We service camera tracking systems and build our own test gear. At the moment somebody holds a target in front of the cameras by hand, and no two checks are alike. I want a five-leg parallel robot, standing in its own frame, that carries the target on one thin spindle and puts it through the same poses every time. We need one a year at most. Try to keep it under 8,000 euros for material, bought parts and shop time.

The target weighs up to 0.3 kg, with its weight within 20 mm of the spindle's centre line, and it touches nothing. It has four M3 screws on a 16 mm circle and a 5 mm pilot, 3 mm long. Over a set of test poses it should travel at least 100 mm sideways, 180 mm front to back and 120 mm up and down, and lean 35 degrees in at least one of them. Each move should take no more than 2.5 seconds. We set the spin about the spindle by hand before a run. The spindle must be thinner than 6 mm where it's bare, or it hides the target. A reference camera measures where the target really is, so up to 3 mm of sag is fine.

It stands in a dry indoor bay 1.6 m wide, 1.5 m deep and 1.9 m high, and two of us have to be able to lift it aside, so 60 kg at most. It plugs into a 230 V socket, with 150 W for everything it runs. If someone hits stop or the power fails, the target has to stay where it is, and at the next start the robot must know its pose without a homing run. With stop pressed, we still need to move it by hand.

The designer's answer:

**Four poses size the machine**

I choose four test poses and work back from them. Between them the target moves 132 mm sideways, 218 mm front to back and 141 mm in height, and the spindle leans up to 41 degrees. Five driven axes set three positions and two tilts. Spin is left over, and the brief sets that by hand.

The payload pulls with 0.3 x 9.81 = 3 N. Off centre by 20 mm, it twists the spindle with 0.06 N m at most.

**Legs of fixed length, sliders overhead**

Telescopic legs are the obvious alternative. Each would carry its own drive, and five gearmotors of 0.26 kg put 1.3 kg on the moving legs, over four times the payload, with cables that swing. I fix the leg lengths instead (890, 790, 606, 812 and 950 mm) and move their upper ends along five parallel rails under the roof. Motors and wires then stand still.

The rails are 250 mm apart. The sliders stand alternately left and right of the spindle, so the legs hold it from both sides. The four poses put sliders between -613 and +605 mm from the middle. The controller stops at 630 and rubber buffers at 647. That makes an axis 1446 mm long over its end blocks, which fits the 1.6 m bay.

**Belt or screw**

The longest slider move is 437 mm, so 2.5 s asks for 175 mm/s on average. A screw of 8 mm lead would turn at 1,310 rpm, but with a 6.2 mm root it whirls at about 1.22e8 x 6.2 / 1370² = 400 rpm. A 25 mm root would allow 1,600 rpm, but five such screws weigh 26 kg. Screws of coarse lead would run slower, but five that long cost far more than belts. The price aim settles it: an open-ended GT2 belt, 6 mm wide, on a 30-tooth pulley that moves the slider 60 mm a turn.

**Push, hold and remember**

Each axis has a 24 V, 20 W brushed gearmotor of 28:1. At 0.8 A and 80% gear efficiency it gives 0.028 x 28 x 0.8 x 0.8 / 0.00955 = 52.5 N at the belt. About 6 N goes in friction, which leaves 46 N. The test poses need an estimated 7 N. The rest is for poses nearer level.

The belt is tensioned to 65 N, above the 49 N peak, so it never goes slack. It loads the pulley with 130 N, shared almost equally by a 685 and a 684 ball bearing on either side.

A power-off brake holds 0.015 x 28 / 0.00955 = 44 N before friction. A multi-turn absolute encoder removes the homing run. The controller limits each motor to about 8 N more than its pose needs, because a jammed linkage multiplies force.

**Rails from flat bar**

A special extrusion needs a die, which one robot can't pay for. The rail is milled from 6061 bar, 32 x 24 mm, with a channel below for an MGN9H ball guide and a groove above for the returning belt. End clamps and two hanger plates leave no span over 440 mm between centres. The slider and the carriage under it clamp both belt ends between them, so a belt is changed without pressing anything apart.

**Joints that lean 78 degrees**

In the highest pose the front leg hangs acos(185/890) = 78 degrees from vertical. A stock universal joint bends about 45. I make the joints: 18 mm steel yokes with ears only 8 mm wide, which lean 80 degrees about one pin. Each upper yoke is turned toward its own leg, and a dowel and a screw seat repeat that angle.

At the lower end, two small ball bearings let the fork twist about the leg, and the fork straddles a sleeve on two trunnions. If a fork binds, I estimate 5 N m on the 5 mm steel journal: 32 x 5000 / (π x 5³) = 407 MPa. That also puts 5000 / 14 = 357 N on each twist bearing, over a 685's static rating of about 280 N. That fails: the two must stand 20 mm apart, which brings it to 250 N.

**A 5 mm spindle**

The brief rules out 6 mm. With 5 mm I estimate up to 2.6 mm of bow in the test poses. Bow goes with the fourth power of diameter, so 4 mm would give 2.6 x (5/4)⁴ = 6.3 mm and fail. I use hardened shafting 610 mm long, with five sleeves 138 mm apart.

Four sleeves turn on ball bearings. The top one is clamped by a set screw, so its leg holds the target against spinning; slacken the screw and the target turns by hand. Collars place the sleeves. The screws of the upper collars stand in lands 0.1 mm deep, which leave (4.8/5)³ = 88% of the section modulus.

**A frame two people can lift**

The frame takes 22 m of aluminium profile. Nearly all is 25 x 50 mm at about 1.4 kg/m, or 29 kg. A 50 x 50 profile of about 2.2 kg/m would make that 46 kg and the robot 67 to 70 kg. The 25 x 50 also has two tapped cores, so each joint of those beams gets two screws and can't turn.

**Making one**

The metal parts are sawn, turned, milled, or laser-cut and bent, with no tooling. The axes are five copies of one design, so each set-up serves five parts or more. Aluminium is the rule. Steel goes where pins turn, walls are thin or journals bend. Motors, guides, belts, bearings and electrical units are bought; the driver board is made for this robot.

**Wires and the stop circuit**

Motor, encoder and switch leads run along the left side of the roof and down the front left post to a panel on the front. Five motors at their 0.85 A limit take 102 W, the brakes 10 W and the logic 4 W. A 150 W supply covers that 116 W.

The stop button cuts the motors and closes the brakes. A separate button opens all five brakes while held, even with stop pressed.

**Assembly and service**

The frame comes first, then the axes, built on the bench and screwed up under the roof. The panel follows, because the brakes need power to open. The legs are hung next. The spindle gets its sleeves on the bench, the sliders are pushed 55 mm aside, and it is lifted in. Each fork then closes on its trunnions with two screwed tips, which also open it for service.

**Against the brief**

- Bay of 1600 x 1500 x 1900 mm: met, 1448 wide, 1295 deep over the stop button, 1703 mm high.
- Mass: estimated at 50 to 53 kg; to be weighed.
- Travel and lean: met over the four poses, 132 x 218 x 141 mm and 41 degrees against 100 x 180 x 120 mm and 35 degrees.
- Same poses every time: not shown; gear backlash and joint play have to be summed at the target, and repeat runs measured.
- Move time: 437/250 + 0.25 = 2.0 s at an estimated 1 m/s²; to be tested.
- Payload of 0.3 kg and sag under 3 mm: estimated at 2.6 mm of bow, to which joint play and the frame's give must be added; to be tested.
- Spindle under 6 mm: met, 5 mm.
- Target's fit: met, four M3 on 16 mm, with 3.5 mm of free bore for the pilot. The screws may reach in by 3 mm at most, as the lowest sleeve is 0.5 mm behind the flange.
- Spin: set by hand, met; the screw's hold against 0.06 N m is to be tested.
- Supply: met, 230 V; the 116 W of load takes some 135 W from the socket at an assumed 86% efficiency, and keeps within 150 W down to 78%.
- Holding: 44 N of brake against about 7 N; to be tested.
- Start without homing: met by the encoders.
- Moving by hand with stop pressed: the button frees the brakes while there is mains, but the gears still drag; to be tested. Without mains, a slider must be pushed against its brake with about 60 N.
- Dry indoor use: met; most of the parts made for it are aluminium, and bare steel needs only a film of oil.
- One a year: met, no tooling.
- Price: not costed; parts and shop hours must be added up against the 8,000 euros before release. Belts, bar-milled rails and repeated axes serve it.

Some limits remain. The spindle yields an estimated 0.8 to 2.8 mm per newton, by pose and direction, so this robot can't probe or draw. Toward level it bows by up to an estimated 20 mm, and at level the linkage loses control of it, so the controller needs a lean limit, still to be worked out. One slider moved alone binds the legs after about 90 mm, so the controller must move all five together, and a hand must shift them in turn by short steps. After a bind, the twist bearings should be checked; until they are spaced wider, one bind can dent them.

design.py (build123d, millimetres) builds the pieces and their assembly, and ends with product, the parts list, where each made piece names the folder of its shop programs. Part 1 of 3:

FILE: design.py
"""Five-leg parallel robot: five belt axes under the roof of a profile frame place one thin spindle through legs of fixed length."""
import math

from build123d import *


X, Y, Z = Vector(1, 0, 0), Vector(0, 1, 0), Vector(0, 0, 1)
SIDES = (-1, 1)
BASE = (Align.CENTER, Align.CENTER, Align.MIN)
TOP = (Align.CENTER, Align.CENTER, Align.MAX)
LEAD_IN = 0.3
PROFILE, ALU, SHEET = "aluminium 6063-T6", "aluminium 6061-T6", "aluminium 5052-H32"
STEEL, STAINLESS, SHAFTING, RUBBER = "alloy steel 42CrMo4", "stainless steel 303", "hardened shaft steel", "rubber NBR"

# Frame: 25 series aluminium profile, slot 6, cores tapped M6
MODULE, PROFILE_R, CORE_D, CORE_THREAD, CORE_TAP = 25, 1.5, 5, 6, 20
SLOT_W, SLOT_LIP, SLOT_INNER, SLOT_KNEE, SLOT_FLOOR, SLOT_DEPTH = 6.5, 2, 14, 3.8, 6.6, 7.5
PROFILE_VOID = [(7.5, 3.3), (3.6, 7.2), (3.6, 10.5)]  # a quarter of the void between the two cores
FRAME_W, FRAME_D = 1350, 1200
FRAME_H, FOOT_H, LOW_TIE_Z = 1700, 30, 150
FOOT_D, FOOT_PAD, FOOT_STUD, CAP_T, CAP_PEG = 40, 12, 16, 3, 5.1
SIDE_RAIL_Z = {-1: 1053, 1: 1115}
FRONT_RAIL_Z, BEARER_X, KEY_HOLE = 958, 220, 5
CROSS_L, SIDE_L, POST_L = FRAME_W - 4 * MODULE, FRAME_D - 2 * MODULE, FRAME_H - FOOT_H
POST_X, POST_Y, BEAM_X, ROOF_Z = FRAME_W / 2 - MODULE, (FRAME_D - MODULE) / 2, (FRAME_W - MODULE) / 2, FRAME_H - MODULE
CEILING = FRAME_H - 2 * MODULE
CORES = (-MODULE / 2, MODULE / 2)
BRACKET_L, BRACKET_W, BRACKET_T, BRACKET_RIB, BRACKET_HOLE = 28, 16, 3, 2, MODULE / 2
SIGN_W, SIGN_H, SIGN_T, SIGN_X, SIGN_R, SIGN_HOLES, SIGN_EDGE, SIGN_HOLE_D = 134, 186, 3, -417, 2, 115, 7, 4.5

# Linear axes; sizes about the middle of the rail's section
LEGS = range(5)
RAIL_PITCH, RAIL_L, RAIL_W, RAIL_H = 250, 1370, 32, 24
CHANNEL_W, CHANNEL_TOP, RETURN_W, RETURN_FLOOR = 21, 2, 8, 8  # the guide's channel below the web, the belt's return groove above it
GROOVE_Z, GROOVE_H, GROOVE_DEPTH = 9, 2, 1.7
LEAD_Z, LEAD_GROOVE = -3.5, 2.5
LEAD_DEPTH, STRIP_W, STRIP_T = 3.5, 2.7, 2  # the groove's depth, and the rubber strip that shuts the switch's leads in
SWITCH_X, SWITCH_L, SWITCH_H, SWITCH_T, SWITCH_SCREW_Z = 672, 20, 9, 3, -8
END_SCREWS, END_TAP = [(y * 11.8, 8.4) for y in SIDES], 11
END_PINS, END_PIN, END_PIN_L, END_PIN_HOLE = [(y * 13.2, -8.4) for y in SIDES], 2, 8, 4.5
GUIDE_W, GUIDE_H, GUIDE_HEIGHT, GUIDE_PITCH, GUIDE_SINK, GUIDE_BORE = 9, 6.5, 10, 20, 3.5, 6  # miniature ball guide MGN9H
RUNNER_L, RUNNER_W, RUNNER_H, RUNNER_TAP = 40, 20, 8, 3  # its block
RUNNER_SCREWS = [(s * 8, t * 7.5) for s in SIDES for t in SIDES]
GUIDE_Z, GUIDE_PLAY, GUIDE_SCREW_PITCH = 3, 0.05, 3 * GUIDE_PITCH
BUFFER_T, BUFFER_W, BUFFER_NOTCH_Z = 5, 20.6, -8
GUIDE_L = RAIL_L - 2 * BUFFER_T
GUIDE_SCREWS = [k * GUIDE_SCREW_PITCH for k in range(-11, 12)]
HANGER_L, HANGER_R, HANGER_SCREW_Y = 70, 2, 28
HANGER_RAIL_Y, HANGER_TAP, M3_COUNTERSINK = 11, 6, 6.8
SADDLE_L, SADDLE_W, SADDLE_WEB, SADDLE_JAW, SADDLE_PLAY, HOOK, HOOK_TOP, HOOK_H = 45, 56, 5, 11, 0.15, 1.5, 2.2, 1.6
SADDLE_X, SADDLE_HOLE_Y, SADDLE_TAP, SADDLE_SCREW_Z = (FRAME_W - SADDLE_L) / 2, -22, 10, -6
SADDLE_HOLE_X = SADDLE_X - (FRAME_W / 2 - MODULE - BRACKET_HOLE)
RAIL_Z = CEILING - SADDLE_WEB - RAIL_H / 2
RAIL_Y = [(i - 2) * RAIL_PITCH for i in LEGS]
BLOCK_L, M3_CLEAR, M3_BORE, M3_SINK, END_SINK = 38, 3.4, 5.8, 3.3, 6.3
POCKET_W, POCKET_H, POCKET_R, POCKET_L, WELL_W, WELL_FLOOR, WELL_R = 18, 17, 4, 35, 12, -11, 4
WEB_T, WINDOW_W, WINDOW_H = 3, 11, 3  # the web across the drive block's joint face, and the belt's window under it
WINDOW_Z, WINDOW_L = WELL_FLOOR + WINDOW_H / 2, WEB_T + WELL_R
DRIVE_WELL_L, IDLER_WELL_L = POCKET_L - WEB_T, POCKET_L + 10  # the idler's well runs out of the joint face
COVER_T, COVER_R, COVER_SCREW_Y, COVER_TAP, M2_CLEAR = 1, 1, 8, 5, 2.4
BEARING_ID, BEARING_OD, BEARING_W, BEARING_RACE, BEARING_INNER, BEARING_RELIEF = 5, 11, 5, 7.3, 6.9, 8  # ball bearing 685
BEARING_SEAT = BEARING_OD - 0.01  # N7, in a sleeve or a twist housing
REAR_ID, REAR_OD, REAR_W, REAR_RACE, REAR_INNER = 4, 9, 4, 6, 5.6  # ball bearing 684, behind the pulley
PULLEY_TEETH, BELT_PITCH, PULLEY_D, PULLEY_FACE, PULLEY_FLANGE, PULLEY_W = 30, 2, 18.6, 7, 21, 11  # GT2
IDLER_W, IDLER_CORE, IDLER_CORE_W, IDLER_PIN = 9, 8, 10, 5
BELT_W, BELT_T = 6, 0.65
DRIVE_X, IDLER_IN = -(RAIL_L + BLOCK_L) / 2, 16
IDLER_X = RAIL_L / 2 + IDLER_IN
CLEVIS_W, CLEVIS_H, CLEVIS_GAP, CLEVIS_NOSE, CLEVIS_FLOOR, CLEVIS_BACK, CLEVIS_R = 17.8, 9, 10.2, 5, 11.5, 18, 1.5
LOCK_X = IDLER_IN + (CLEVIS_FLOOR + CLEVIS_BACK) / 2
FLANGE_D, FLANGE_L, FLANGE_BORE, FLANGE_SPIGOT, FLANGE_FLOOR = 30, 26, 13, 2, 2
FLANGE_SCREW_X, FLANGE_TAP, MOTOR_PCD, MOTOR_ANGLES, M25_CLEAR, M25_BORE, M25_SINK, KEY_WINDOW = 12.5, 8, 20, (90, 210, 330), 2.9, 4.8, 5, 4
GEAR_D, GEAR_L, MOTOR_D, MOTOR_L, BRAKE_L, ENCODER_L, MOTOR_SHAFT = 26, 25, 26, 42, 12, 20, 13
SHAFT_FRONT, SHAFT_FLAT, FLAT_W, COUPLING_D, COUPLING_L, COUPLING_AT, COUPLING_SCREW = 24.8, 2, 5, 12, 14.2, 27, 4.6  # from the belt's plane
SEAT_END, SHAFT_SLIP, SHAFT_COLLAR = RAIL_W / 2 - FLANGE_SPIGOT, 0.02, 2  # the bearings' outer faces; the shaft's play in pulley and coupling
SEAT_FLOOR, REAR_SHOULDER = SEAT_END - BEARING_W, REAR_W - SEAT_END
PULLEY_SPACER = SEAT_FLOOR - PULLEY_W / 2
KEY_WINDOW_Z = COUPLING_AT - COUPLING_SCREW - RAIL_W / 2
CARRIAGE_L, CARRIAGE_W, CARRIAGE_BOTTOM, SIDE_HOLES, SIDE_TAP = 66, 24, -27, (13.5, 20), 6
STROKE = GUIDE_L - CARRIAGE_L
SLIDER_H, TROUGH_W, TEETH, TOOTH_W, TOOTH_H, RIB_W, BELT_SQUEEZE = 5.5, 6.4, 8, 1.2, 0.8, 6.3, 0.1
SLIDER_TOP, GRIP_L = GUIDE_Z - GUIDE_HEIGHT, TEETH * BELT_PITCH
CARRIAGE_TOP = SLIDER_TOP - SLIDER_H
CARRIAGE_MID, CARRIAGE_H = (CARRIAGE_TOP + CARRIAGE_BOTTOM) / 2, CARRIAGE_TOP - CARRIAGE_BOTTOM
CARRIAGE_SCREWS, HEAD_ROOM = [(s * 27, t * 7) for s in SIDES for t in SIDES], 6.5
MAGNET_X, MAGNET_D, MAGNET_T, MAGNET_SEAT = 21, 4, 3, 4.05
MAGNET_Z = SLIDER_TOP - SLIDER_H / 2
DOWEL, DOWEL_TIGHT, DOWEL_FREE = 3, 0.02, 0.03
BOSS_D, BOSS_L = 24, 17
PILOT_D, PILOT_L, BOSS_PILOT, BOSS_TAP, BOSS_SINK, M4_CLEAR, M4_BORE = 10, 1.5, 1.3, 11, 9, 4.5, 8
INDEX_R, INDEX_PIN_L, INDEX_HOLE = 8.5, 8, 4.5  # the dowel that clocks the boss
CLOCKING = (55, -35, 55, 10, -35)  # how far each upper yoke's pin is turned from Y: square to its leg's mean direction

# Legs; the yoke's sizes are from the universal joint's centre, the fork's from its hinge
YOKE_D, YOKE_L, YOKE_BORE, YOKE_SLOT, YOKE_FLOOR, EAR_W, EAR_ROOT, YOKE_SCREW = 18, 27, 10, 10.1, 11.5, 8, 3, 21
CROSS_W, CROSS_H, THICK_PIN = 10, 8, 5
THICK_PIN_HOLE, THICK_PIN_SLIP, PIN_SLOT, EAR_LEAD_IN = 3.1, 0.02, 1, 0.5
SPIGOT_L, SPIGOT_PLAY, KEY_SEAT, KEY_FLOOR = 13, 0.03, 4.05, 3  # the yoke's set screw stands in a seat in the spigot
LEG_L, TUBE_D = (890, 790, 606, 812, 950), 12
TUBE_WALL, PLUG_D, PLUG_L, LEG_PIN, LEG_PIN_HOLE, LEG_PIN_AT = 1, 9.8, 25, 2, 2.1, 12
FORK_W, FORK_T, FORK_TOP, FORK_GAP, FORK_FLOOR, FORK_R, TIP_W, TIP_H = 36, 24, 58, 25, 39, 4.5, 5.4, 10
TIP_SCREW_Y, TIP_TAP, RELIEF_D, RELIEF_ANGLE = 8, 8, 6, 15.5
TENON_X, TENON_W, TENON_H, TENON_R, TENON_PLAY, MORTISE_DEPTH, MORTISE_R = 15, 8, 1.3, 2, 0.03, 1.5, 1.5  # what locates a tip on its cheek
BUSH_D, BUSH_TIGHT, BUSH_L, BUSH_FLANGE, BUSH_T, THRUST_GAP = 5.5, 0.04, 6, 9.5, 0.75, 0.15  # flanged plain bearing 4 x 5.5 x 6
HOUSING_D, HOUSING_T = 23, 3
HOUSING_THREAD, HOUSING_PITCH, HOUSING_RELIEF, HOUSING_THREAD_L, HOUSING_NOSE, FORK_TAP, SEAT_Z, FORK_HOLE = 16, 1, 2, 8, 14.4, 11.5, 42, 9
SPANNER_PCD, SPANNER_HOLE, SEAT_GAP, STUB_GAP, STUB_COLLAR, STUB_TAP, SHOULDER_D, SPACER_BORE, SPACER_ROOM = 19, 2, 0.5, 0.5, 2, 10, 6.8, 5.1, 7.6
HOUSING_TOP, FORK_SEAT = FORK_TOP + HOUSING_T, SEAT_Z - STUB_GAP
STUB_Z, SPACER_L = HOUSING_TOP + STUB_GAP, HOUSING_TOP - SEAT_Z - 2 * BEARING_W
TUBE_END, CHEEK_X = STUB_Z + STUB_COLLAR, (FORK_W + FORK_GAP) / 4

# Spindle
SPINDLE_D, SPINDLE_L, SLEEVE_PITCH, SLEEVE_D, SLEEVE_L, SLEEVE_CHAMFER = 5, 610, 138, 24, 34, 1.2  # the spindle is 5 g6 shafting
RECESS_D, COLLAR_D, COLLAR_L, COLLAR_NOSE, COLLAR_KEY, TRUNNION_D, TRUNNION_L, TRUNNION_IN = 14, 11, 5, 0.5, 3, 4, 12, 5
COLLAR_Z, COLLAR_SCREW = SPACER_L / 2 + BEARING_W, COLLAR_NOSE + COLLAR_L / 2
TIP_X = SLEEVE_D / 2 + THRUST_GAP + BUSH_T
LAND_DEPTH, LAND_L, LAND_R = 0.1, 2, 2  # a shallow land with round run-outs takes the point of each upper collar's screw
TOOL_FLAT, TOOL_FLAT_L = 2.2, 7  # the flat under the tool flange's screw, at the end that isn't bent
LOCK_LEG, LOCK_THREAD, LOCK_SCREW_L, LOCK_Z = 0, 4, 8, 6  # the sleeve that is clamped to the spindle: its leg stands most nearly square to it
COLLAR_SEATS = [SLEEVE_L / 2 if leg == LOCK_LEG else COLLAR_Z for leg in LEGS]
TOOL_D, TOOL_T, TOOL_GAP, TOOL_PCD, TOOL_THREAD = 22, 3, 0.5, 16, 3  # the tool flange: 4 x M3 on PCD 16, and its 5 H7 bore as the pilot
TOOL_L, END_SLEEVE_Z = SLEEVE_L / 2 - COLLAR_Z + TOOL_GAP + TOOL_T, SLEEVE_L / 2
ANCHOR_Z = RAIL_Z + CARRIAGE_BOTTOM - BOSS_L - YOKE_L
POSE = (23, 150, 990, 11.5, 9)  # the middle sleeve's centre, and the spindle's lean to the right and to the front
PIVOT_LEAN, CROSS_LEAN, FORK_LEAST = 80, 45, 15  # how far the universal joint leans about each pin; the least angle between leg and spindle
FORK_ASIDE = 55  # how far the sliders and their hanging legs are run outward to let the spindle in
BRANCH = (-1, 1, -1, 1, -1)  # the side of its sleeve on which each slider stands

# Control panel; sizes from the middle of its top edge
PANEL_W, PANEL_TOP = 1300, 945
PANEL_H, PANEL_T, PANEL_R, M5_CLEAR = 320, 3, 3, 5.5
FOLD_L, FOLD_H, FOLD_R, FOLD_RELIEF = 1240, 35, 4, 10  # both long edges are folded back between the posts
PANEL_SCREWS = [(s * (POST_X - MODULE / 2), y) for s in SIDES for y in (-70, -290)]
SPARE_HOLE, SPARE_HOLES = 2.5, [(x, -73) for x in (91, 216)]
DUCT_W, DUCT_H, DUCT_WALL, DUCT_PITCH, DUCT_SLOT, DUCT_SILL, DUCT_Y, DUCT_L = 25, 40, 1.5, 10, 4, 6, -19, 1220
DROP_X, DROP_L = (-460, -110), 280
DROP_Y = DUCT_Y - DUCT_W / 2 - DROP_L / 2
DUCT_SCREWS = [(x, DUCT_Y) for x in (-560, -190, 190, 560)] + [(x, DROP_Y + s * 110) for x in DROP_X for s in SIDES]
DUCT_THREAD, DUCT_HOLE_L = 3, 5  # the screws stand in oblong holes in the duct's floor
BOARD_W, BOARD_X, BOARD_TOP = 296, -291, -63
BOARD_H, BOARD_T, STANDOFF_D, STANDOFF_L, BOARD_HOLE_D = 100, 1.6, 4.2, 10, 3.2
BOARD_Y, BOARD_FACE = BOARD_TOP - BOARD_H / 2, STANDOFF_L + BOARD_T
BOARD_HOLES = [(x, y) for x in (-138, -63.5, 55, 138) for y in (-44, 29)] + [(3.5, 29)]
PLUG_X, PLUG_SIZE = [-405 + 20 * i for i in LEGS], (16, 13, 8)  # Nano-Fit, 2 x 6 poles
PLUG_SPAN, PLUG_PEG, PLUG_PEG_IN = 12.5, 1.7, 3.2  # the header's two pegs
TERMINAL_X, TERMINAL_PITCH, TERMINAL_DEEP, TERMINAL_HIGH = -285, 5, 9, 11
POWER_Y, POWER_POLES, RELEASE_Y, RELEASE_POLES = BOARD_Y + 10, 5, DROP_Y + 6.5 * DUCT_PITCH, 3
SUPPLY_X, SUPPLY_TOP, SUPPLY_SIZE, SUPPLY_POLES = -15, -70, (130, 100, 38), (-45, -15, 5)  # each lead rises through a slot of the duct
SUPPLY_Y, SUPPLY_SCREW = SUPPLY_TOP - SUPPLY_SIZE[1] / 2, 45
STOP_AT, STOP_SIZE, STOP_SCREW, BUTTON_PITCH, EARTH_AT, EARTH_HOLE = (570, -165), (68, 136, 52), 24, 42, (90, -110), 4
MOTOR_CABLE, ENCODER_CABLE, SWITCH_CABLE, SWITCH_CORE, POWER_CABLE, CONTROL_WIRE, RELEASE_CABLE = 3.5, 3.5, 2.2, 1, 2.4, 1.8, 3.5
LOOM_PITCH, SWITCH_ROW, MOTOR_ROW, ENCODER_ROW = 3.6, 10, 14, 17.6
POST_HOLDERS = (1550, 1300, 1050)


def on(at, z_dir=Z, x_dir=None):
    return Location(Plane(origin=at, x_dir=x_dir, z_dir=z_dir))


def copies(piece, places):
    return [place * piece for place in places]


def half_section(points):
    """A turned piece's section, from (radius, z) corners."""
    return Plane.XZ * Face(Wire.make_polygon(points))


def outline(points):
    return Face(Wire.make_polygon(points))


def lead_in(d, size=LEAD_IN):
    """The chamfer at the mouth of a hole that goes down from z = 0."""
    Cone(d / 2 - size, d / 2 + size, 2 * size, align=TOP, mode=Mode.SUBTRACT)


def bore(d, depth):
    Cylinder(d / 2, depth, align=TOP, mode=Mode.SUBTRACT)


def tap(d, depth):
    """A metric thread, plain at its major diameter."""
    bore(d, depth)


# ---------------------------------------------------------------- frame
def frame_section(modules):
    half = [(SLOT_W / 2, 0), (SLOT_W / 2, -SLOT_LIP), (SLOT_INNER / 2, -SLOT_LIP), (SLOT_INNER / 2, -SLOT_KNEE), (SLOT_FLOOR / 2, -SLOT_DEPTH)]
    slot = outline([(-x, y) for x, y in half] + half[::-1])
    cores = CORES if modules == 2 else (0,)
    with BuildSketch() as section:
        RectangleRounded(modules * MODULE, MODULE, PROFILE_R)
        with Locations(*[Location((x, s * MODULE / 2), 90 - 90 * s) for x in cores for s in SIDES], *[Location((s * modules * MODULE / 2, 0), -90 * s) for s in SIDES]):
            add(slot, mode=Mode.SUBTRACT)
        with Locations(*[(x, 0) for x in cores]):
            Circle(CORE_D / 2, mode=Mode.SUBTRACT)
        if modules == 2:
            upper = PROFILE_VOID + [(-x, y) for x, y in PROFILE_VOID[::-1]]
            add(outline(upper + [(-x, -y) for x, y in upper]), mode=Mode.SUBTRACT)
    return section.sketch


def beam(length, modules=2, key_holes=()):
    with BuildPart() as part:
        extrude(frame_section(modules), length / 2, dir=Z, both=True)
        with Locations(*[on((x, 0, s * length / 2), s * Z) for x in (CORES if modules == 2 else (0,)) for s in SIDES]):
            tap(CORE_THREAD, CORE_TAP)
        for at in key_holes:
            with Locations(*[on((x, 0, at), Y) for x in CORES]):
                Cylinder(KEY_HOLE / 2, MODULE, mode=Mode.SUBTRACT)
    return part.part


# Holes through which a hex key reaches the frame screws
POST_SIDE_HOLES = [z + c - FOOT_H for z in (LOW_TIE_Z, *SIDE_RAIL_Z.values(), ROOF_Z) for c in CORES]
POST_CROSS_HOLES = [z + c - FOOT_H for z in (LOW_TIE_Z, ROOF_Z) for c in CORES] + [FRONT_RAIL_Z - FOOT_H]


def make_post():
    with BuildPart() as part:
        extrude(frame_section(2), POST_L, dir=Z)
        with Locations(on((MODULE / 2, 0, 0), -Z)):
            tap(CORE_THREAD, CORE_TAP)
        with Locations(*[on((MODULE / 2, 0, z), Y) for z in POST_SIDE_HOLES], *[on((0, 0, z), X) for z in POST_CROSS_HOLES]):
            Cylinder(KEY_HOLE / 2, 2 * MODULE, mode=Mode.SUBTRACT)
    return part.part


def make_roof_beam():
    return beam(CROSS_L, key_holes=(-BEARER_X, BEARER_X))


def make_cross_tie():
    return beam(CROSS_L)


def make_side_beam():
    return beam(SIDE_L)


def make_front_rail():
    return beam(CROSS_L, modules=1)


def make_sign():
    with BuildPart() as part:
        with BuildSketch():
            with Locations((0, SIGN_EDGE - SIGN_H / 2)):
                RectangleRounded(SIGN_W, SIGN_H, SIGN_R)
            with GridLocations(SIGN_HOLES, 0, 2, 1):
                Circle(SIGN_HOLE_D / 2, mode=Mode.SUBTRACT)
        extrude(amount=SIGN_T)
    return part.part


def make_foot():
    with BuildPart() as part:
        revolve(half_section([(0, 0), (FOOT_D / 2, 0), (FOOT_D / 2, 4), (7, FOOT_PAD), (CORE_THREAD / 2, FOOT_PAD), (CORE_THREAD / 2, FOOT_H + FOOT_STUD), (0, FOOT_H + FOOT_STUD)]), Axis.Z)
        with BuildSketch(Plane.XY.offset(FOOT_PAD)):
            RegularPolygon(5, 6, major_radius=False)
        extrude(amount=5)
    return part.part


def make_end_cap():
    with BuildPart() as part:
        with BuildSketch():
            RectangleRounded(2 * MODULE, MODULE, PROFILE_R)
        extrude(amount=CAP_T)
        with Locations(*[(x, 0) for x in CORES]):
            Cylinder(CAP_PEG / 2, 8, align=TOP)
    return part.part


def make_bracket():
    """Its corner lies along X; one leg runs along Y, the other along Z."""
    with BuildPart() as part:
        extrude(Plane.YZ * outline([(0, 0), (BRACKET_L, 0), (BRACKET_L, BRACKET_T), (BRACKET_T, BRACKET_L), (0, BRACKET_L)]), BRACKET_W / 2, both=True)
        with Locations((0, BRACKET_T, BRACKET_T)):
            Box(BRACKET_W - 2 * BRACKET_RIB, BRACKET_L, BRACKET_L, align=(Align.CENTER, Align.MIN, Align.MIN), mode=Mode.SUBTRACT)
        with Locations((0, BRACKET_HOLE, BRACKET_T), on((0, BRACKET_T, BRACKET_HOLE), Y)):
            bore(M5_CLEAR, BRACKET_T)
    return part.part


def make_slot_nut():
    """z = 0 is the profile's face, and the slot runs along X."""
    half = [(3.1, -0.5), (3.1, -SLOT_LIP), (6, -SLOT_LIP), (6, -4), (3.5, -6.5)]
    with BuildPart() as part:
        extrude(Plane.YZ * outline(half + [(-y, z) for y, z in half[::-1]]), 6, both=True)
        tap(5, SLOT_DEPTH)
    return part.part


# ---------------------------------------------------------------- linear axis
def make_rail():
    """The ball guide lies in a seat under the web, the belt's return in the groove above it."""
    with BuildPart() as part:
        with BuildSketch(Plane.YZ):
            Rectangle(RAIL_W, RAIL_H)
            for width, top in ((CHANNEL_W, CHANNEL_TOP), (GUIDE_W + GUIDE_PLAY, GUIDE_Z)):
                with Locations((0, top)):
                    Rectangle(width, RAIL_H, align=(Align.CENTER, Align.MAX), mode=Mode.SUBTRACT)
            with Locations((0, RETURN_FLOOR)):
                Rectangle(RETURN_W, RAIL_H, align=(Align.CENTER, Align.MIN), mode=Mode.SUBTRACT)
            for z, high, deep in ((GROOVE_Z, GROOVE_H, GROOVE_DEPTH), (LEAD_Z, LEAD_GROOVE, LEAD_DEPTH)):
                with Locations(*[(s * RAIL_W / 2, z) for s in SIDES]):
                    Rectangle(2 * deep, high, mode=Mode.SUBTRACT)
        extrude(amount=RAIL_L / 2, both=True)
        with Locations(*[(x, 0, RETURN_FLOOR) for x in GUIDE_SCREWS]):
            tap(3, RETURN_FLOOR - GUIDE_Z)
        with Locations(*[(s * BEARER_X, t * HANGER_RAIL_Y, RAIL_H / 2) for s in SIDES for t in SIDES]):
            tap(3, HANGER_TAP)
        with Locations(*[on((s * SWITCH_X, -RAIL_W / 2, SWITCH_SCREW_Z), -Y) for s in SIDES]):
            tap(2.5, RAIL_W / 2)
        with Locations(*[on((s * RAIL_L / 2, y, z), s * X) for s in SIDES for y, z in END_SCREWS]):
            tap(3, END_TAP)
        with Locations(*[on((s * RAIL_L / 2, y, z), s * X) for s in SIDES for y, z in END_PINS]):
            bore(END_PIN + DOWEL_FREE, END_PIN_HOLE)
    return part.part


def guide_section(play=0):
    """The guide rail's section, with a raceway in each side."""
    with BuildSketch() as section:
        with Locations((0, GUIDE_Z)):
            Rectangle(GUIDE_W + 2 * play, GUIDE_H + play, align=(Align.CENTER, Align.MAX))
        with Locations(*[(s * GUIDE_W / 2, GUIDE_Z - 4.5) for s in SIDES]):
            Rectangle(2 - 2 * play, 2 - 2 * play, mode=Mode.SUBTRACT)
    return section.sketch


def make_guide_rail():
    with BuildPart() as part:
        extrude(Plane.YZ * guide_section(), GUIDE_L / 2, both=True)
        with Locations(on((0, 0, GUIDE_Z - GUIDE_H), -Z, X)), GridLocations(GUIDE_PITCH, 0, GUIDE_L // GUIDE_PITCH - 1, 1):
            bore(M3_CLEAR, GUIDE_H)
            bore(GUIDE_BORE, GUIDE_SINK)
    return part.part


def make_guide_block():
    with BuildPart() as part:
        with Locations((0, 0, SLIDER_TOP)):
            Box(RUNNER_L, RUNNER_W, RUNNER_H, align=BASE)
        extrude(Plane.YZ * guide_section(0.01), RUNNER_L, both=True, mode=Mode.SUBTRACT)
        with Locations(*[on((x, y, SLIDER_TOP), -Z) for x, y in RUNNER_SCREWS]):
            tap(3, RUNNER_TAP)
    return part.part


BUFFER_HALF = [(BUFFER_W / 2, CHANNEL_TOP), (BUFFER_W / 2, -RAIL_H / 2), (RETURN_W / 2, -RAIL_H / 2), (RETURN_W / 2, BUFFER_NOTCH_Z)]


def make_buffer():
    """Lies between the guide's end and the end block, astride the belt, and stops the slider."""
    with BuildPart() as part:
        extrude(outline(BUFFER_HALF + [(-x, y) for x, y in BUFFER_HALF[::-1]]), BUFFER_T, dir=Z)
    return part.part


def make_hanger():
    """Ties the rail's top, z = 0, to a roof bearer."""
    with BuildPart() as part:
        with BuildSketch():
            RectangleRounded(MODULE, HANGER_L, HANGER_R)
        extrude(amount=SADDLE_WEB)
        with Locations(*[(0, s * HANGER_SCREW_Y, SADDLE_WEB) for s in SIDES]):
            bore(M5_CLEAR, SADDLE_WEB)
        with Locations(*[(0, s * HANGER_RAIL_Y, SADDLE_WEB) for s in SIDES]):
            CounterSinkHole(M3_CLEAR / 2, M3_COUNTERSINK / 2, SADDLE_WEB, 90)
    return part.part


def make_saddle():
    """z = 0 lies on the rail's top. The hooks slide into its grooves, and a set screw locks them."""
    inner = RAIL_W / 2 + SADDLE_PLAY
    jaw = [(SADDLE_W / 2, SADDLE_WEB), (SADDLE_W / 2, -SADDLE_JAW), (inner, -SADDLE_JAW), (inner, -HOOK_TOP - HOOK_H), (inner - HOOK, -HOOK_TOP - HOOK_H), (inner - HOOK, -HOOK_TOP), (inner, -HOOK_TOP), (inner, 0)]
    with BuildPart() as part:
        extrude(Plane.YZ * outline(jaw + [(-y, z) for y, z in jaw[::-1]]), SADDLE_L / 2, both=True)
        with Locations(*[(s * SADDLE_HOLE_X, SADDLE_HOLE_Y, SADDLE_WEB) for s in SIDES]):
            tap(5, SADDLE_TAP)
        with Locations(on((0, -SADDLE_W / 2, SADDLE_SCREW_Z), -Y)):
            tap(4, SADDLE_W / 2)
    return part.part


def end_block(pocket):
    """Its joint face is x = 0, and it stands out toward +X. The belt is laid round the wheel through the well in its top."""
    with BuildPart() as part:
        Box(BLOCK_L, RAIL_W, RAIL_H, align=(Align.MIN, Align.CENTER, Align.CENTER))
        if pocket:
            with BuildSketch(Plane.YZ):
                RectangleRounded(POCKET_W, POCKET_H, POCKET_R)
            extrude(amount=POCKET_L, mode=Mode.SUBTRACT)
            chamfer(part.faces().sort_by(Axis.X)[0].inner_wires().edges(), LEAD_IN)
        with BuildSketch(Plane.XY.offset(WELL_FLOOR)):
            with Locations((POCKET_L, 0)):
                RectangleRounded(IDLER_WELL_L if pocket else DRIVE_WELL_L, WELL_W, WELL_R, align=(Align.MAX, Align.CENTER))
        extrude(amount=RAIL_H, mode=Mode.SUBTRACT)
        with Locations(*[on((BLOCK_L, y, z), X) for y, z in END_SCREWS]):
            bore(M3_CLEAR, BLOCK_L)
            bore(M3_BORE, END_SINK)
        with Locations(*[on((0, y, z), -X) for y, z in END_PINS]):
            bore(END_PIN - DOWEL_TIGHT, END_PIN_L / 2)
        with Locations(*[(BLOCK_L / 2, s * COVER_SCREW_Y, RAIL_H / 2) for s in SIDES]):
            tap(2, COVER_TAP)
    return part.part


def make_block_cover():
    with BuildPart() as part:
        with BuildSketch():
            RectangleRounded(BLOCK_L, RAIL_W, COVER_R)
            with GridLocations(0, 2 * COVER_SCREW_Y, 1, 2):
                Circle(M2_CLEAR / 2, mode=Mode.SUBTRACT)
        extrude(amount=COVER_T)
    return part.part


def make_bearing_cover():
    """Shuts the rear bearing's seat and the shaft's end in, under the heads of the flange screws"""
    with BuildPart() as part:
        with BuildSketch():
            RectangleRounded(BLOCK_L, RAIL_H, COVER_R)
            with GridLocations(2 * FLANGE_SCREW_X, 0, 2, 1):
                Circle(M3_CLEAR / 2, mode=Mode.SUBTRACT)
        extrude(amount=COVER_T)
    return part.part


def make_drive_block():
    """The motor's side is +Y. Each bearing enters its H7 seat from its own side: the front one stops on a shoulder, the rear one floats.
    The flange screws cross the well between the end wall and the web, which hold its sides apart; the belt passes over and under the web."""
    with BuildPart() as part:
        add(end_block(pocket=False))
        with BuildSketch(Plane.YZ):
            with Locations((0, RETURN_FLOOR)):
                Rectangle(RETURN_W, RAIL_H, align=(Align.CENTER, Align.MIN))
            with Locations((0, WINDOW_Z)):
                SlotOverall(WINDOW_W, WINDOW_H)
        extrude(amount=WINDOW_L, mode=Mode.SUBTRACT)
        with Locations(on((BLOCK_L / 2, RAIL_W / 2, 0), Y)):
            bore(REAR_OD, RAIL_W)
            bore(BEARING_OD, RAIL_W / 2 - SEAT_FLOOR)
            lead_in(BEARING_OD)
        with Locations(on((BLOCK_L / 2, -RAIL_W / 2, 0), -Y)):
            lead_in(REAR_OD)
        with Locations(*[on((BLOCK_L / 2 + s * FLANGE_SCREW_X, -RAIL_W / 2, 0), -Y) for s in SIDES]):
            bore(M3_CLEAR, RAIL_W)
    return part.part


def make_idler_block():
    with BuildPart() as part:
        add(end_block(pocket=True))
        with Locations(on((BLOCK_L, 0, 0), X)):
            bore(M3_CLEAR, BLOCK_L - POCKET_L)
        with Locations(on((LOCK_X, RAIL_W / 2, 0), Y)):
            tap(3, RAIL_W / 2)
    return part.part


def make_clevis():
    """Carries the idler; the screw in the block's end draws it back and tensions the belt, and a set screw locks it."""
    with BuildPart() as part:
        with BuildSketch():
            with Locations(((CLEVIS_BACK - CLEVIS_NOSE) / 2, 0)):
                Rectangle(CLEVIS_BACK + CLEVIS_NOSE, CLEVIS_W)
            RectangleRounded(2 * CLEVIS_FLOOR, CLEVIS_GAP, CLEVIS_R, mode=Mode.SUBTRACT)
        extrude(amount=CLEVIS_H / 2, both=True)
        with Locations(on((0, CLEVIS_W / 2, 0), Y)):
            bore(IDLER_PIN + DOWEL_FREE, CLEVIS_W)
        with Locations(on((CLEVIS_BACK, 0, 0), X)):
            tap(3, CLEVIS_BACK - CLEVIS_FLOOR)
    return part.part


def make_motor_flange():
    """z = 0 lies on the drive block; the spigot centres it and shuts the front bearing in."""
    r, spigot, c = FLANGE_D / 2, (BEARING_OD - SPIGOT_PLAY) / 2, LEAD_IN
    with BuildPart() as part:
        revolve(half_section([(BEARING_RELIEF / 2, -FLANGE_SPIGOT), (spigot - c, -FLANGE_SPIGOT), (spigot, c - FLANGE_SPIGOT), (spigot, 0), (r - c, 0), (r, c), (r, FLANGE_L - c), (r - c, FLANGE_L),
                              (FLANGE_BORE / 2 + c, FLANGE_L), (FLANGE_BORE / 2, FLANGE_L - c), (FLANGE_BORE / 2, FLANGE_FLOOR), (BEARING_RELIEF / 2, FLANGE_FLOOR)]), Axis.Z)
        with Locations(*[on((s * FLANGE_SCREW_X, 0, 0), -Z) for s in SIDES]):
            tap(3, FLANGE_TAP)
        with Locations(*[Rot(0, 0, a) * on((MOTOR_PCD / 2, 0, 0), -Z) for a in MOTOR_ANGLES]):
            bore(M25_CLEAR, FLANGE_L)
            bore(M25_BORE, M25_SINK)
        with Locations(on((0, -r, KEY_WINDOW_Z), -Y)):
            bore(KEY_WINDOW, r)
    return part.part


SHAFT_FLATS = {90: 0, -90: COUPLING_AT - COUPLING_SCREW}  # angle and place of the flats under the two set screws


def make_drive_shaft():
    """Both journals are ground to k5, and each ends at a shoulder; spacer, pulley and coupling slide on."""
    rear, front, r, collar, c = REAR_ID / 2, BEARING_ID / 2, (BEARING_ID - SHAFT_SLIP) / 2, SHOULDER_D / 2, LEAD_IN
    with BuildPart() as part:
        revolve(half_section([(0, -SEAT_END - c), (rear - c, -SEAT_END - c), (rear, -SEAT_END), (rear, REAR_SHOULDER), (r - c / 2, REAR_SHOULDER), (r, REAR_SHOULDER + c), (r, SEAT_FLOOR - c), (front, SEAT_FLOOR),
                              (front, SEAT_END), (collar, SEAT_END), (collar, SEAT_END + SHAFT_COLLAR), (r, SEAT_END + SHAFT_COLLAR), (r, SHAFT_FRONT - c), (r - c, SHAFT_FRONT), (0, SHAFT_FRONT)]), Axis.Z)
        with Locations(*[Rot(0, 0, a) * Pos(SHAFT_FLAT, 0, z) for a, z in SHAFT_FLATS.items()]):
            Box(r, 2 * r, FLAT_W, align=(Align.MIN, Align.CENTER, Align.CENTER), mode=Mode.SUBTRACT)
    return part.part


def toothed_wheel(width, hole):
    with BuildPart() as part:
        with BuildSketch():
            Circle(PULLEY_D / 2)
            with PolarLocations(PULLEY_D / 2 - 0.2, PULLEY_TEETH, 180 / PULLEY_TEETH):
                Circle(0.55, mode=Mode.SUBTRACT)
        extrude(amount=PULLEY_FACE / 2, both=True)
        with Locations(*[on((0, 0, s * PULLEY_FACE / 2), s * Z) for s in SIDES]):
            Cylinder(PULLEY_FLANGE / 2, (width - PULLEY_FACE) / 2, align=BASE)
        Cylinder(hole / 2, width, mode=Mode.SUBTRACT)
    return part.part


def make_pulley():
    with BuildPart() as part:
        add(toothed_wheel(PULLEY_W, BEARING_ID))
        with Locations(on((PULLEY_D / 2, 0, 0), X)):
            tap(3, PULLEY_D / 2)
    return part.part


def make_idler():
    return toothed_wheel(IDLER_W, IDLER_CORE + 0.1)


def ring(outside, inside, length):
    with BuildPart() as part:
        revolve(half_section([(inside / 2, 0), (outside / 2, 0), (outside / 2, length), (inside / 2, length)]), Axis.Z)
    return part.part


def make_belt():
    with BuildPart() as part:
        with BuildSketch(Plane.XZ):
            with Locations(((IDLER_X + DRIVE_X) / 2, 0)):
                SlotCenterToCenter(IDLER_X - DRIVE_X, PULLEY_D + 2 * BELT_T)
                SlotCenterToCenter(IDLER_X - DRIVE_X, PULLEY_D, mode=Mode.SUBTRACT)
        extrude(amount=BELT_W / 2, both=True)
    return part.part


def make_coupling():
    with BuildPart() as part:
        Cylinder(COUPLING_D / 2, COUPLING_L)
        Cylinder(BEARING_ID / 2, COUPLING_L, mode=Mode.SUBTRACT)
        with Locations(*[on((COUPLING_D / 2, 0, s * COUPLING_SCREW), X) for s in SIDES]):
            tap(3, COUPLING_D / 2)
    return part.part


def make_gearmotor():
    """Its face is z = 0, with the shaft toward -Z."""
    gear, motor, pilot, back = GEAR_D / 2, MOTOR_D / 2, FLANGE_BORE / 2 - 0.02, GEAR_L + MOTOR_L + BRAKE_L
    with BuildPart() as part:
        revolve(half_section([(0, 10), (2.55, 10), (2.55, -2), (pilot, -2), (pilot, 0), (gear, 0), (gear, GEAR_L - 0.5), (motor - 0.5, GEAR_L), (motor, GEAR_L + 0.5), (motor, back), (motor - 0.5, back),
                              (motor - 0.5, back + ENCODER_L - 1), (motor - 1.5, back + ENCODER_L), (0, back + ENCODER_L)]), Axis.Z)
        with Locations(*[Rot(0, 0, a) * on((MOTOR_PCD / 2, 0, 0), -Z) for a in MOTOR_ANGLES]):
            tap(2.5, 6)
    return part.part


def make_motor_shaft():
    with BuildPart() as part:
        with Locations((0, 0, -MOTOR_SHAFT)):
            Cylinder(BEARING_ID / 2, MOTOR_SHAFT + 9.9, align=BASE)
        with Locations((SHAFT_FLAT, 0, -MOTOR_SHAFT)):
            Box(2, BEARING_ID, 9, align=(Align.MIN, Align.CENTER, Align.MIN), mode=Mode.SUBTRACT)
    return part.part


def make_switch():
    """z = 0 is the rail's front face; the rib lies in the leads' groove, along X."""
    rib = LEAD_GROOVE - 0.1
    with BuildPart() as part:
        with Locations((0, rib / 2)):
            Box(SWITCH_L, SWITCH_H, SWITCH_T, align=(Align.CENTER, Align.MAX, Align.MIN))
        Box(SWITCH_L, rib, LEAD_DEPTH - 0.1, align=TOP)
        with Locations((0, SWITCH_SCREW_Z - LEAD_Z, SWITCH_T)):
            bore(M25_CLEAR, SWITCH_T)
    return part.part


def make_slot_strip():
    """Rolled into the groove over the far switch's leads, from switch to switch, and bonded so that it can't creep out."""
    with BuildPart() as part:
        with BuildSketch(Plane.YZ):
            RectangleRounded(STRIP_W, STRIP_T, 0.5, align=(Align.CENTER, Align.MAX))
        extrude(amount=SWITCH_X - SWITCH_L / 2 - 0.5, both=True)
    return part.part


BELT_LAND = -PULLEY_D / 2
RIB_TOP, GRIP_X = BELT_LAND - BELT_T + BELT_SQUEEZE, (CARRIAGE_L - GRIP_L) / 2


def make_slider():
    """Screwed under the guide's block. The belt's two ends lie in the trough, each with eight teeth in its grooves."""
    with BuildPart() as part:
        with Locations((0, 0, CARRIAGE_TOP)):
            Box(CARRIAGE_L, RUNNER_W, SLIDER_H, align=BASE)
            Box(CARRIAGE_L, TROUGH_W, BELT_LAND - CARRIAGE_TOP, align=BASE, mode=Mode.SUBTRACT)
        with BuildSketch(Plane.XY.offset(CARRIAGE_TOP)):
            with GridLocations(2 * GRIP_X, 0, 2, 1), GridLocations(BELT_PITCH, 0, TEETH, 1):
                RectangleRounded(TOOTH_W, TROUGH_W + TOOTH_W, 0.5)
        extrude(amount=BELT_LAND + TOOTH_H - CARRIAGE_TOP, mode=Mode.SUBTRACT)
        with Locations(*[(x, y, SLIDER_TOP) for x, y in RUNNER_SCREWS]):
            bore(M3_CLEAR, SLIDER_H)
        with Locations(*[(x, y, SLIDER_TOP) for x, y in CARRIAGE_SCREWS]):
            tap(3, SLIDER_H)
        with Locations(*[on((s * MAGNET_X, -RUNNER_W / 2, MAGNET_Z), -Y) for s in SIDES]):
            bore(MAGNET_SEAT, MAGNET_T)
    return part.part


def make_carriage():
    """Four screws from below hold it on the slider; its two ribs locate it in the trough and clamp the belt's ends."""
    with BuildPart() as part:
        with Locations((0, 0, CARRIAGE_TOP)):
            Box(CARRIAGE_L, CARRIAGE_W, CARRIAGE_H, align=TOP)
            with GridLocations(2 * GRIP_X, 0, 2, 1):
                Box(GRIP_L, RIB_W, RIB_TOP - CARRIAGE_TOP, align=BASE)
            bore(M4_BORE, BOSS_SINK)
        chamfer(part.edges().filter_by(Axis.X).group_by(Axis.Z)[-1], LEAD_IN)
        with Locations(*[(x, y, CARRIAGE_TOP) for x, y in RUNNER_SCREWS]):
            bore(HEAD_ROOM, M3_SINK)
        with Locations(on((0, 0, CARRIAGE_BOTTOM), -Z)):
            bore(PILOT_D, PILOT_L)
            bore(M4_CLEAR, CARRIAGE_H)
            lead_in(PILOT_D)
        with Locations(on((INDEX_R, 0, CARRIAGE_BOTTOM), -Z)):
            bore(DOWEL - DOWEL_TIGHT, INDEX_PIN_L / 2)
        with Locations(*[on((x, y, CARRIAGE_BOTTOM), -Z) for x, y in CARRIAGE_SCREWS]):
            bore(M3_CLEAR, CARRIAGE_H)
            bore(M3_BORE, M3_SINK)
        with Locations(*[on((s * x, -CARRIAGE_W / 2, CARRIAGE_MID), -Y) for s in SIDES for x in SIDE_HOLES]):
            tap(3, SIDE_TAP)
    return part.part


def spigot_corners():
    """A spigot for a yoke's 10 H7 bore, from its tip to the hub's end."""
    r, tip, c = (YOKE_BORE - SPIGOT_PLAY) / 2, YOKE_L - SPIGOT_L, LEAD_IN
    return [(0, tip), (r - c, tip), (r, tip + c), (r, YOKE_L)]


KEY_AT = on((0, YOKE_BORE / 2, YOKE_SCREW), Y)
INDEX_HOLES = [(Rot(0, 0, -a) * Pos(INDEX_R, 0, YOKE_L + BOSS_L)).position for a in sorted(set(CLOCKING))]


def make_boss():
    """The carriage's dowel takes one of its three holes, and the yoke's screw its seat: together they clock the yoke."""
    r, top, pilot, c = BOSS_D / 2, YOKE_L + BOSS_L, (PILOT_D - SPIGOT_PLAY) / 2, LEAD_IN
    end = top + BOSS_PILOT
    with BuildPart() as part:
        revolve(half_section(spigot_corners() + [(r - c, YOKE_L), (r, YOKE_L + c), (r, top - c), (r - c, top), (pilot, top), (pilot, end - c), (pilot - c, end), (0, end)]), Axis.Z)
        with Locations((0, 0, end)):
            tap(4, BOSS_TAP)
        with Locations(*INDEX_HOLES):
            bore(DOWEL + DOWEL_FREE, INDEX_HOLE)
        with Locations(KEY_AT):
            bore(KEY_SEAT, YOKE_BORE / 2 - KEY_FLOOR)
    return part.part


# ---------------------------------------------------------------- leg
def yoke(pin_hole):
    """The hub is toward +Z and the pin lies along Y. Narrow ears let the leg lean to 80 degrees."""
    r, c = YOKE_D / 2, LEAD_IN
    with BuildPart() as part:
        revolve(half_section([(YOKE_BORE / 2, -EAR_W / 2), (r, -EAR_W / 2), (r, YOKE_L - c), (r - c, YOKE_L), (YOKE_BORE / 2 + c, YOKE_L), (YOKE_BORE / 2, YOKE_L - c)]), Axis.Z)
        with Locations((0, 0, YOKE_FLOOR)):
            Box(YOKE_D, YOKE_SLOT, YOKE_L, align=TOP, mode=Mode.SUBTRACT)
        with BuildSketch(Plane.XZ):
            with Locations(*[(s * (EAR_W + YOKE_D) / 2, YOKE_FLOOR - YOKE_L / 2) for s in SIDES]):
                RectangleRounded(YOKE_D, YOKE_L, EAR_ROOT)
            Rectangle(YOKE_D, YOKE_D, align=(Align.CENTER, Align.MAX))
            Circle(EAR_W / 2, mode=Mode.SUBTRACT)
            Circle(pin_hole / 2)
        extrude(amount=YOKE_D, both=True, mode=Mode.SUBTRACT)
        with Locations(*[on((0, s * r, 0), s * Y, Z) for s in SIDES]):
            lead_in(pin_hole, EAR_LEAD_IN)
        with Locations(on((0, r, YOKE_SCREW), Y)):
            tap(4, r)
    return part.part


def make_upper_yoke():
    return yoke(THICK_PIN + DOWEL_FREE)


def make_lower_yoke():
    return yoke(DOWEL - DOWEL_TIGHT)


CROSS_BORES = {THICK_PIN + THICK_PIN_SLIP: Y, DOWEL + DOWEL_FREE: X}


def make_centre_block():
    with BuildPart() as part:
        Box(CROSS_W, CROSS_W, CROSS_H)
        for d, along in CROSS_BORES.items():
            with Locations(on(along * (CROSS_W / 2), along)):
                bore(d, CROSS_W)
            with Locations(*[on(along * (s * CROSS_W / 2), along * s) for s in SIDES]):
                lead_in(d)
    return part.part

def make_thick_pin():
    """Slides into the centre block, flush with the ears. The slot in its end turns the cross hole into line, and the thin pin then locks it."""
    r, h, c = THICK_PIN / 2, YOKE_D / 2, LEAD_IN
    with BuildPart() as part:
        revolve(half_section([(0, -h), (r - c, -h), (r, c - h), (r, h - c), (r - c, h), (0, h)]), Axis.Z)
        Cylinder(THICK_PIN_HOLE / 2, THICK_PIN, rotation=(0, 90, 0), mode=Mode.SUBTRACT)
        with Locations((0, 0, h)):
            Box(YOKE_D, PIN_SLOT, PIN_SLOT, align=TOP, mode=Mode.SUBTRACT)
    return part.part


def make_leg_plug():
    r, end, c = PLUG_D / 2, YOKE_L + PLUG_L, LEAD_IN
    with BuildPart() as part:
        revolve(half_section(spigot_corners() + [(r, YOKE_L), (r, end - c), (r - c, end), (0, end)]), Axis.Z)
        with Locations(on((0, 0, YOKE_L + LEG_PIN_AT), Y)):
            Cylinder((LEG_PIN - DOWEL_TIGHT) / 2, TUBE_D, mode=Mode.SUBTRACT)
        with Locations(KEY_AT):
            bore(KEY_SEAT, YOKE_BORE / 2 - KEY_FLOOR)
    return part.part


def tube_length(leg):
    return LEG_L[leg] - YOKE_L - TUBE_END


def make_leg_tube(leg):
    with BuildPart() as part:
        add(ring(TUBE_D, TUBE_D - 2 * TUBE_WALL, tube_length(leg)))
        with Locations(*[on((0, 0, z), Y) for z in (LEG_PIN_AT, tube_length(leg) - LEG_PIN_AT)]):
            Cylinder(LEG_PIN_HOLE / 2, TUBE_D, mode=Mode.SUBTRACT)
    return part.part


def make_twist_stub():
    """The journal ends inside the lower bearing, so that the washer clamps the inner rings. The thread ends 8.5 short of the shoulder, so the journal is solid where it is bent most."""
    j, shoulder, end, foot, c = BEARING_ID / 2, HOUSING_TOP, TUBE_END + PLUG_L, SEAT_Z + SEAT_GAP, LEAD_IN
    with BuildPart() as part:
        revolve(half_section([(0, foot), (j - c, foot), (j, foot + c), (j, shoulder), (SHOULDER_D / 2, shoulder), (SHOULDER_D / 2, STUB_Z), (TUBE_D / 2, STUB_Z), (TUBE_D / 2, TUBE_END),
                              (PLUG_D / 2, TUBE_END), (PLUG_D / 2, end - c), (PLUG_D / 2 - c, end), (0, end)]), Axis.Z)
        with Locations(on((0, 0, foot), -Z)):
            tap(3, STUB_TAP)
        with Locations(on((0, 0, TUBE_END + LEG_PIN_AT), Y)):
            Cylinder((LEG_PIN - DOWEL_TIGHT) / 2, TUBE_D, mode=Mode.SUBTRACT)
    return part.part


THREAD_TOP = FORK_TOP - HOUSING_RELIEF


def make_twist_housing():
    """Screws into the fork, M16 x 1. A twist bearing is pressed into each end, 14 between centres."""
    r, t, nose, top, foot, c = HOUSING_D / 2, HOUSING_THREAD / 2, HOUSING_NOSE / 2, HOUSING_TOP, SEAT_Z, LEAD_IN
    start, seat, relief = THREAD_TOP - HOUSING_THREAD_L, BEARING_SEAT / 2, SPACER_ROOM / 2
    with BuildPart() as part:
        revolve(half_section([(seat + c, foot), (nose, foot), (nose, start), (t, start + t - nose), (t, THREAD_TOP), (nose, THREAD_TOP), (nose, FORK_TOP), (r, FORK_TOP), (r, top - c), (r - c, top),
                              (seat + c, top), (seat, top - c), (seat, top - BEARING_W), (relief, top - BEARING_W), (relief, foot + BEARING_W), (seat, foot + BEARING_W), (seat, foot + c)]), Axis.Z)
        with Locations(*[(s * SPANNER_PCD / 2, 0, top) for s in SIDES]):
            bore(SPANNER_HOLE, HOUSING_T)
    return part.part


def make_fork():
    """The leg is toward +Z and the hinge lies along X. A groove in each side of the crown lets the spindle come close to the leg."""
    with BuildPart() as part:
        with BuildSketch(Plane.XZ):
            with Locations((0, TIP_H / 2)):
                Rectangle(FORK_W, FORK_TOP - TIP_H / 2, align=(Align.CENTER, Align.MIN))
            RectangleRounded(FORK_GAP, 2 * FORK_FLOOR, FORK_R, mode=Mode.SUBTRACT)
        extrude(amount=FORK_T / 2, both=True)
        with Locations((0, 0, FORK_TOP)):
            tap(HOUSING_THREAD, FORK_TAP)
            lead_in(HOUSING_THREAD)
            bore(HOUSING_THREAD - HOUSING_PITCH, FORK_TOP - FORK_SEAT)
            bore(FORK_HOLE, FORK_TOP - FORK_FLOOR)
        with Locations(*[on((s * CHEEK_X, t * TIP_SCREW_Y, TIP_H / 2), -Z) for s in SIDES for t in SIDES]):
            tap(2.5, TIP_TAP)
        with BuildSketch(Plane.XY.offset(TIP_H / 2)):
            with GridLocations(2 * TENON_X + TENON_W, 0, 2, 1):
                RectangleRounded(TENON_W, TENON_W, MORTISE_R)
        extrude(amount=MORTISE_DEPTH, mode=Mode.SUBTRACT)
        for turn in (0, 180):
            with BuildSketch(Plane.XY.rotated((-RELIEF_ANGLE, 0, 0)).rotated((0, 0, turn))):
                with Locations((0, RELIEF_D / 2)):
                    SlotCenterToCenter(RELIEF_D, RELIEF_D, rotation=90)
            extrude(amount=FORK_TOP, mode=Mode.SUBTRACT)
    return part.part


def make_fork_tip():
    """Carries one trunnion's bush, about the fork's origin. It slides on along the trunnion until its tenon meets the end of the mortise in the cheek's foot."""
    with BuildPart() as part:
        with Locations((TIP_X, 0, 0)):
            Box(TIP_W, FORK_T, TIP_H, align=(Align.MIN, Align.CENTER, Align.CENTER))
        with BuildSketch(Plane.XY.offset(TIP_H / 2)) as tenon:
            with Locations((TENON_X, 0)):
                Rectangle(TIP_X + TIP_W - TENON_X, TENON_W - TENON_PLAY, align=(Align.MIN, Align.CENTER))
            fillet(tenon.vertices().group_by(Axis.X)[0], TENON_R)
        extrude(amount=TENON_H)
        with Locations(on((TIP_X, 0, 0), -X)):
            bore(BUSH_D, TIP_W)
            lead_in(BUSH_D)
        with Locations(*[(CHEEK_X, s * TIP_SCREW_Y, TIP_H / 2) for s in SIDES]):
            bore(M25_CLEAR, TIP_H)
    return part.part


def make_tip_bush():
    """Its bore is as it closes in the H7 seat. z = 0 is the flange's back; its face takes the sleeve's thrust."""
    b, r, end, c = (TRUNNION_D + DOWEL_FREE) / 2, (BUSH_D + BUSH_TIGHT) / 2, BUSH_L - BUSH_T, LEAD_IN
    with BuildPart() as part:
        revolve(half_section([(b + c, -BUSH_T), (BUSH_FLANGE / 2, -BUSH_T), (BUSH_FLANGE / 2, 0), (r, 0), (r, end - c), (r - c, end), (b, end), (b, c - BUSH_T)]), Axis.Z)
    return part.part


# ---------------------------------------------------------------- spindle
def make_sleeve():
    r, h, seat, c = SLEEVE_D / 2, SLEEVE_L / 2, COLLAR_Z - BEARING_W, LEAD_IN
    upper = [(r, h - SLEEVE_CHAMFER), (r - SLEEVE_CHAMFER, h), (RECESS_D / 2, h), (RECESS_D / 2, COLLAR_Z), (BEARING_SEAT / 2 + c, COLLAR_Z), (BEARING_SEAT / 2, COLLAR_Z - c), (BEARING_SEAT / 2, seat), (SPACER_ROOM / 2, seat)]
    with BuildPart() as part:
        revolve(half_section(upper + [(x, -z) for x, z in upper[::-1]]), Axis.Z)
        Cylinder((TRUNNION_D - DOWEL_TIGHT) / 2, SLEEVE_D, rotation=(0, 90, 0), mode=Mode.SUBTRACT)
        with Locations(*[on((0, r, s * (COLLAR_Z + COLLAR_SCREW)), Y) for s in SIDES]):
            bore(COLLAR_KEY, r)
    return part.part


def make_lock_sleeve():
    """Has no bearings, and its collars stand on its faces. Its set screw clamps the spindle, so that its leg holds the tool against spinning; with the screw slack, the tool is turned by hand."""
    r, h, b, c = SLEEVE_D / 2, SLEEVE_L / 2, (SPINDLE_D + DOWEL_FREE) / 2, LEAD_IN
    upper = [(r, h - SLEEVE_CHAMFER), (r - SLEEVE_CHAMFER, h), (b + c, h), (b, h - c)]
    with BuildPart() as part:
        revolve(half_section(upper + [(x, -z) for x, z in upper[::-1]]), Axis.Z)
        Cylinder((TRUNNION_D - DOWEL_TIGHT) / 2, SLEEVE_D, rotation=(0, 90, 0), mode=Mode.SUBTRACT)
        with Locations(on((0, r, LOCK_Z), Y)):
            tap(LOCK_THREAD, r)
    return part.part


def collar(rim):
    """Its nose, z = 0, touches a bearing's inner ring only; rim: the corners from its body's foot to its face."""
    b, r, top, c = (SPINDLE_D + DOWEL_FREE) / 2, COLLAR_D / 2, rim[-1][1], LEAD_IN
    with BuildPart() as part:
        revolve(half_section([(b, c), (b + c, 0), (SHOULDER_D / 2, 0), (SHOULDER_D / 2, COLLAR_NOSE), (r, COLLAR_NOSE), *rim, (b + c, top), (b, top - c)]), Axis.Z)
        with Locations(on((0, r, COLLAR_SCREW), Y)):
            tap(2.5, r)
    return part.part


def make_collar():
    r, top, c = COLLAR_D / 2, COLLAR_NOSE + COLLAR_L, LEAD_IN
    return collar([(r, top - c), (r - c, top)])


TOOL_HOLES = [Rot(0, 0, a) * Pos(TOOL_PCD / 2, 0, TOOL_L) for a in range(45, 360, 90)]


def make_tool_flange():
    """The lowest collar. Its face lies clear of the sleeve, and the spindle ends 3.5 short of it, so that a tool's pilot can enter the bore."""
    r, back, c = TOOL_D / 2, TOOL_L - TOOL_T, LEAD_IN
    with BuildPart() as part:
        add(collar([(COLLAR_D / 2, back), (r, back), (r, TOOL_L - c), (r - c, TOOL_L)]))
        with Locations(*TOOL_HOLES):
            tap(TOOL_THREAD, TOOL_T)
    return part.part


def spacer(length):
    with BuildPart() as part:
        add(ring(SHOULDER_D, SPACER_BORE, length))
        with Locations((0, 0, length), on((0, 0, 0), -Z)):
            lead_in(SPACER_BORE)
    return part.part


def make_spacer():
    """Keeps the inner rings apart, in a twist housing and in a sleeve; their bores centre it within the lead-ins' reach."""
    return spacer(SPACER_L)


def make_pulley_spacer():
    """Lies between the front bearing's inner ring and the pulley, which it places over its flat."""
    return spacer(PULLEY_SPACER)


LANDS = [END_SLEEVE_Z + (LEGS[-1] - leg) * SLEEVE_PITCH + COLLAR_SEATS[leg] + COLLAR_SCREW for leg in LEGS]


def make_spindle():
    """From the tool's end. The five lands set the sleeves' pitch, and leave it 88% of the plain rod's section modulus."""
    r, c = SPINDLE_D / 2, LEAD_IN
    with BuildPart() as part:
        revolve(half_section([(0, 0), (r - c, 0), (r, c), (r, SPINDLE_L - c), (r - c, SPINDLE_L), (0, SPINDLE_L)]), Axis.Z)
        with BuildSketch(Plane.XZ):
            with Locations(*[(r - LAND_DEPTH + LAND_R, z) for z in LANDS]):
                SlotCenterToCenter(LAND_L, 2 * LAND_R, rotation=90)
        revolve(axis=Axis.Z, mode=Mode.SUBTRACT)
        with Locations((0, TOOL_FLAT, 0)):
            Box(SPINDLE_D, r, TOOL_FLAT_L, align=(Align.CENTER, Align.MIN, Align.MIN), mode=Mode.SUBTRACT)
    return part.part


# ---------------------------------------------------------------- control panel
PANEL_HOLES = {M5_CLEAR: PANEL_SCREWS,
               STANDOFF_D: [(BOARD_X + x, BOARD_Y + y) for x, y in BOARD_HOLES],
               M3_CLEAR: [(SUPPLY_X + s * SUPPLY_SCREW, SUPPLY_Y) for s in SIDES],
               M4_CLEAR: [(STOP_AT[0] + s * STOP_SCREW, STOP_AT[1]) for s in SIDES],
               EARTH_HOLE: [EARTH_AT],
               SPARE_HOLE: SPARE_HOLES}


def make_panel():
    """A channel between the posts, with a flat ear on each post. z = 0 is its back."""
    with BuildPart() as part:
        with BuildSketch(Plane.YZ) as channel:
            with Locations((-PANEL_H / 2, PANEL_T)):
                Rectangle(PANEL_H, FOLD_H, align=(Align.CENTER, Align.MAX))
            fillet(channel.vertices().group_by(Axis.Y)[-1], FOLD_R + PANEL_T)
            with Locations((-PANEL_H / 2, 0)):
                RectangleRounded(PANEL_H - 2 * PANEL_T, 2 * FOLD_H, FOLD_R, align=(Align.CENTER, Align.MAX), mode=Mode.SUBTRACT)
        extrude(amount=FOLD_L / 2, both=True)
        with BuildSketch():
            with Locations((0, -PANEL_H / 2)):
                RectangleRounded(PANEL_W, PANEL_H - 2 * FOLD_RELIEF, PANEL_R)
        extrude(amount=PANEL_T)
        for d, places in [*PANEL_HOLES.items(), (DUCT_THREAD, DUCT_SCREWS)]:
            with Locations(*[(x, y, PANEL_T) for x, y in places]):
                bore(d, PANEL_T)
    return part.part


def make_board():
    with BuildPart() as part:
        with BuildSketch():
            Rectangle(BOARD_W, BOARD_H)
            with Locations(*BOARD_HOLES):
                Circle(BOARD_HOLE_D / 2, mode=Mode.SUBTRACT)
            with Locations(*[(x - BOARD_X + s * PLUG_SPAN / 2, BOARD_H / 2 - PLUG_PEG_IN) for x in PLUG_X for s in SIDES]):
                Circle(PLUG_PEG / 2, mode=Mode.SUBTRACT)
        extrude(amount=BOARD_T)
    return part.part
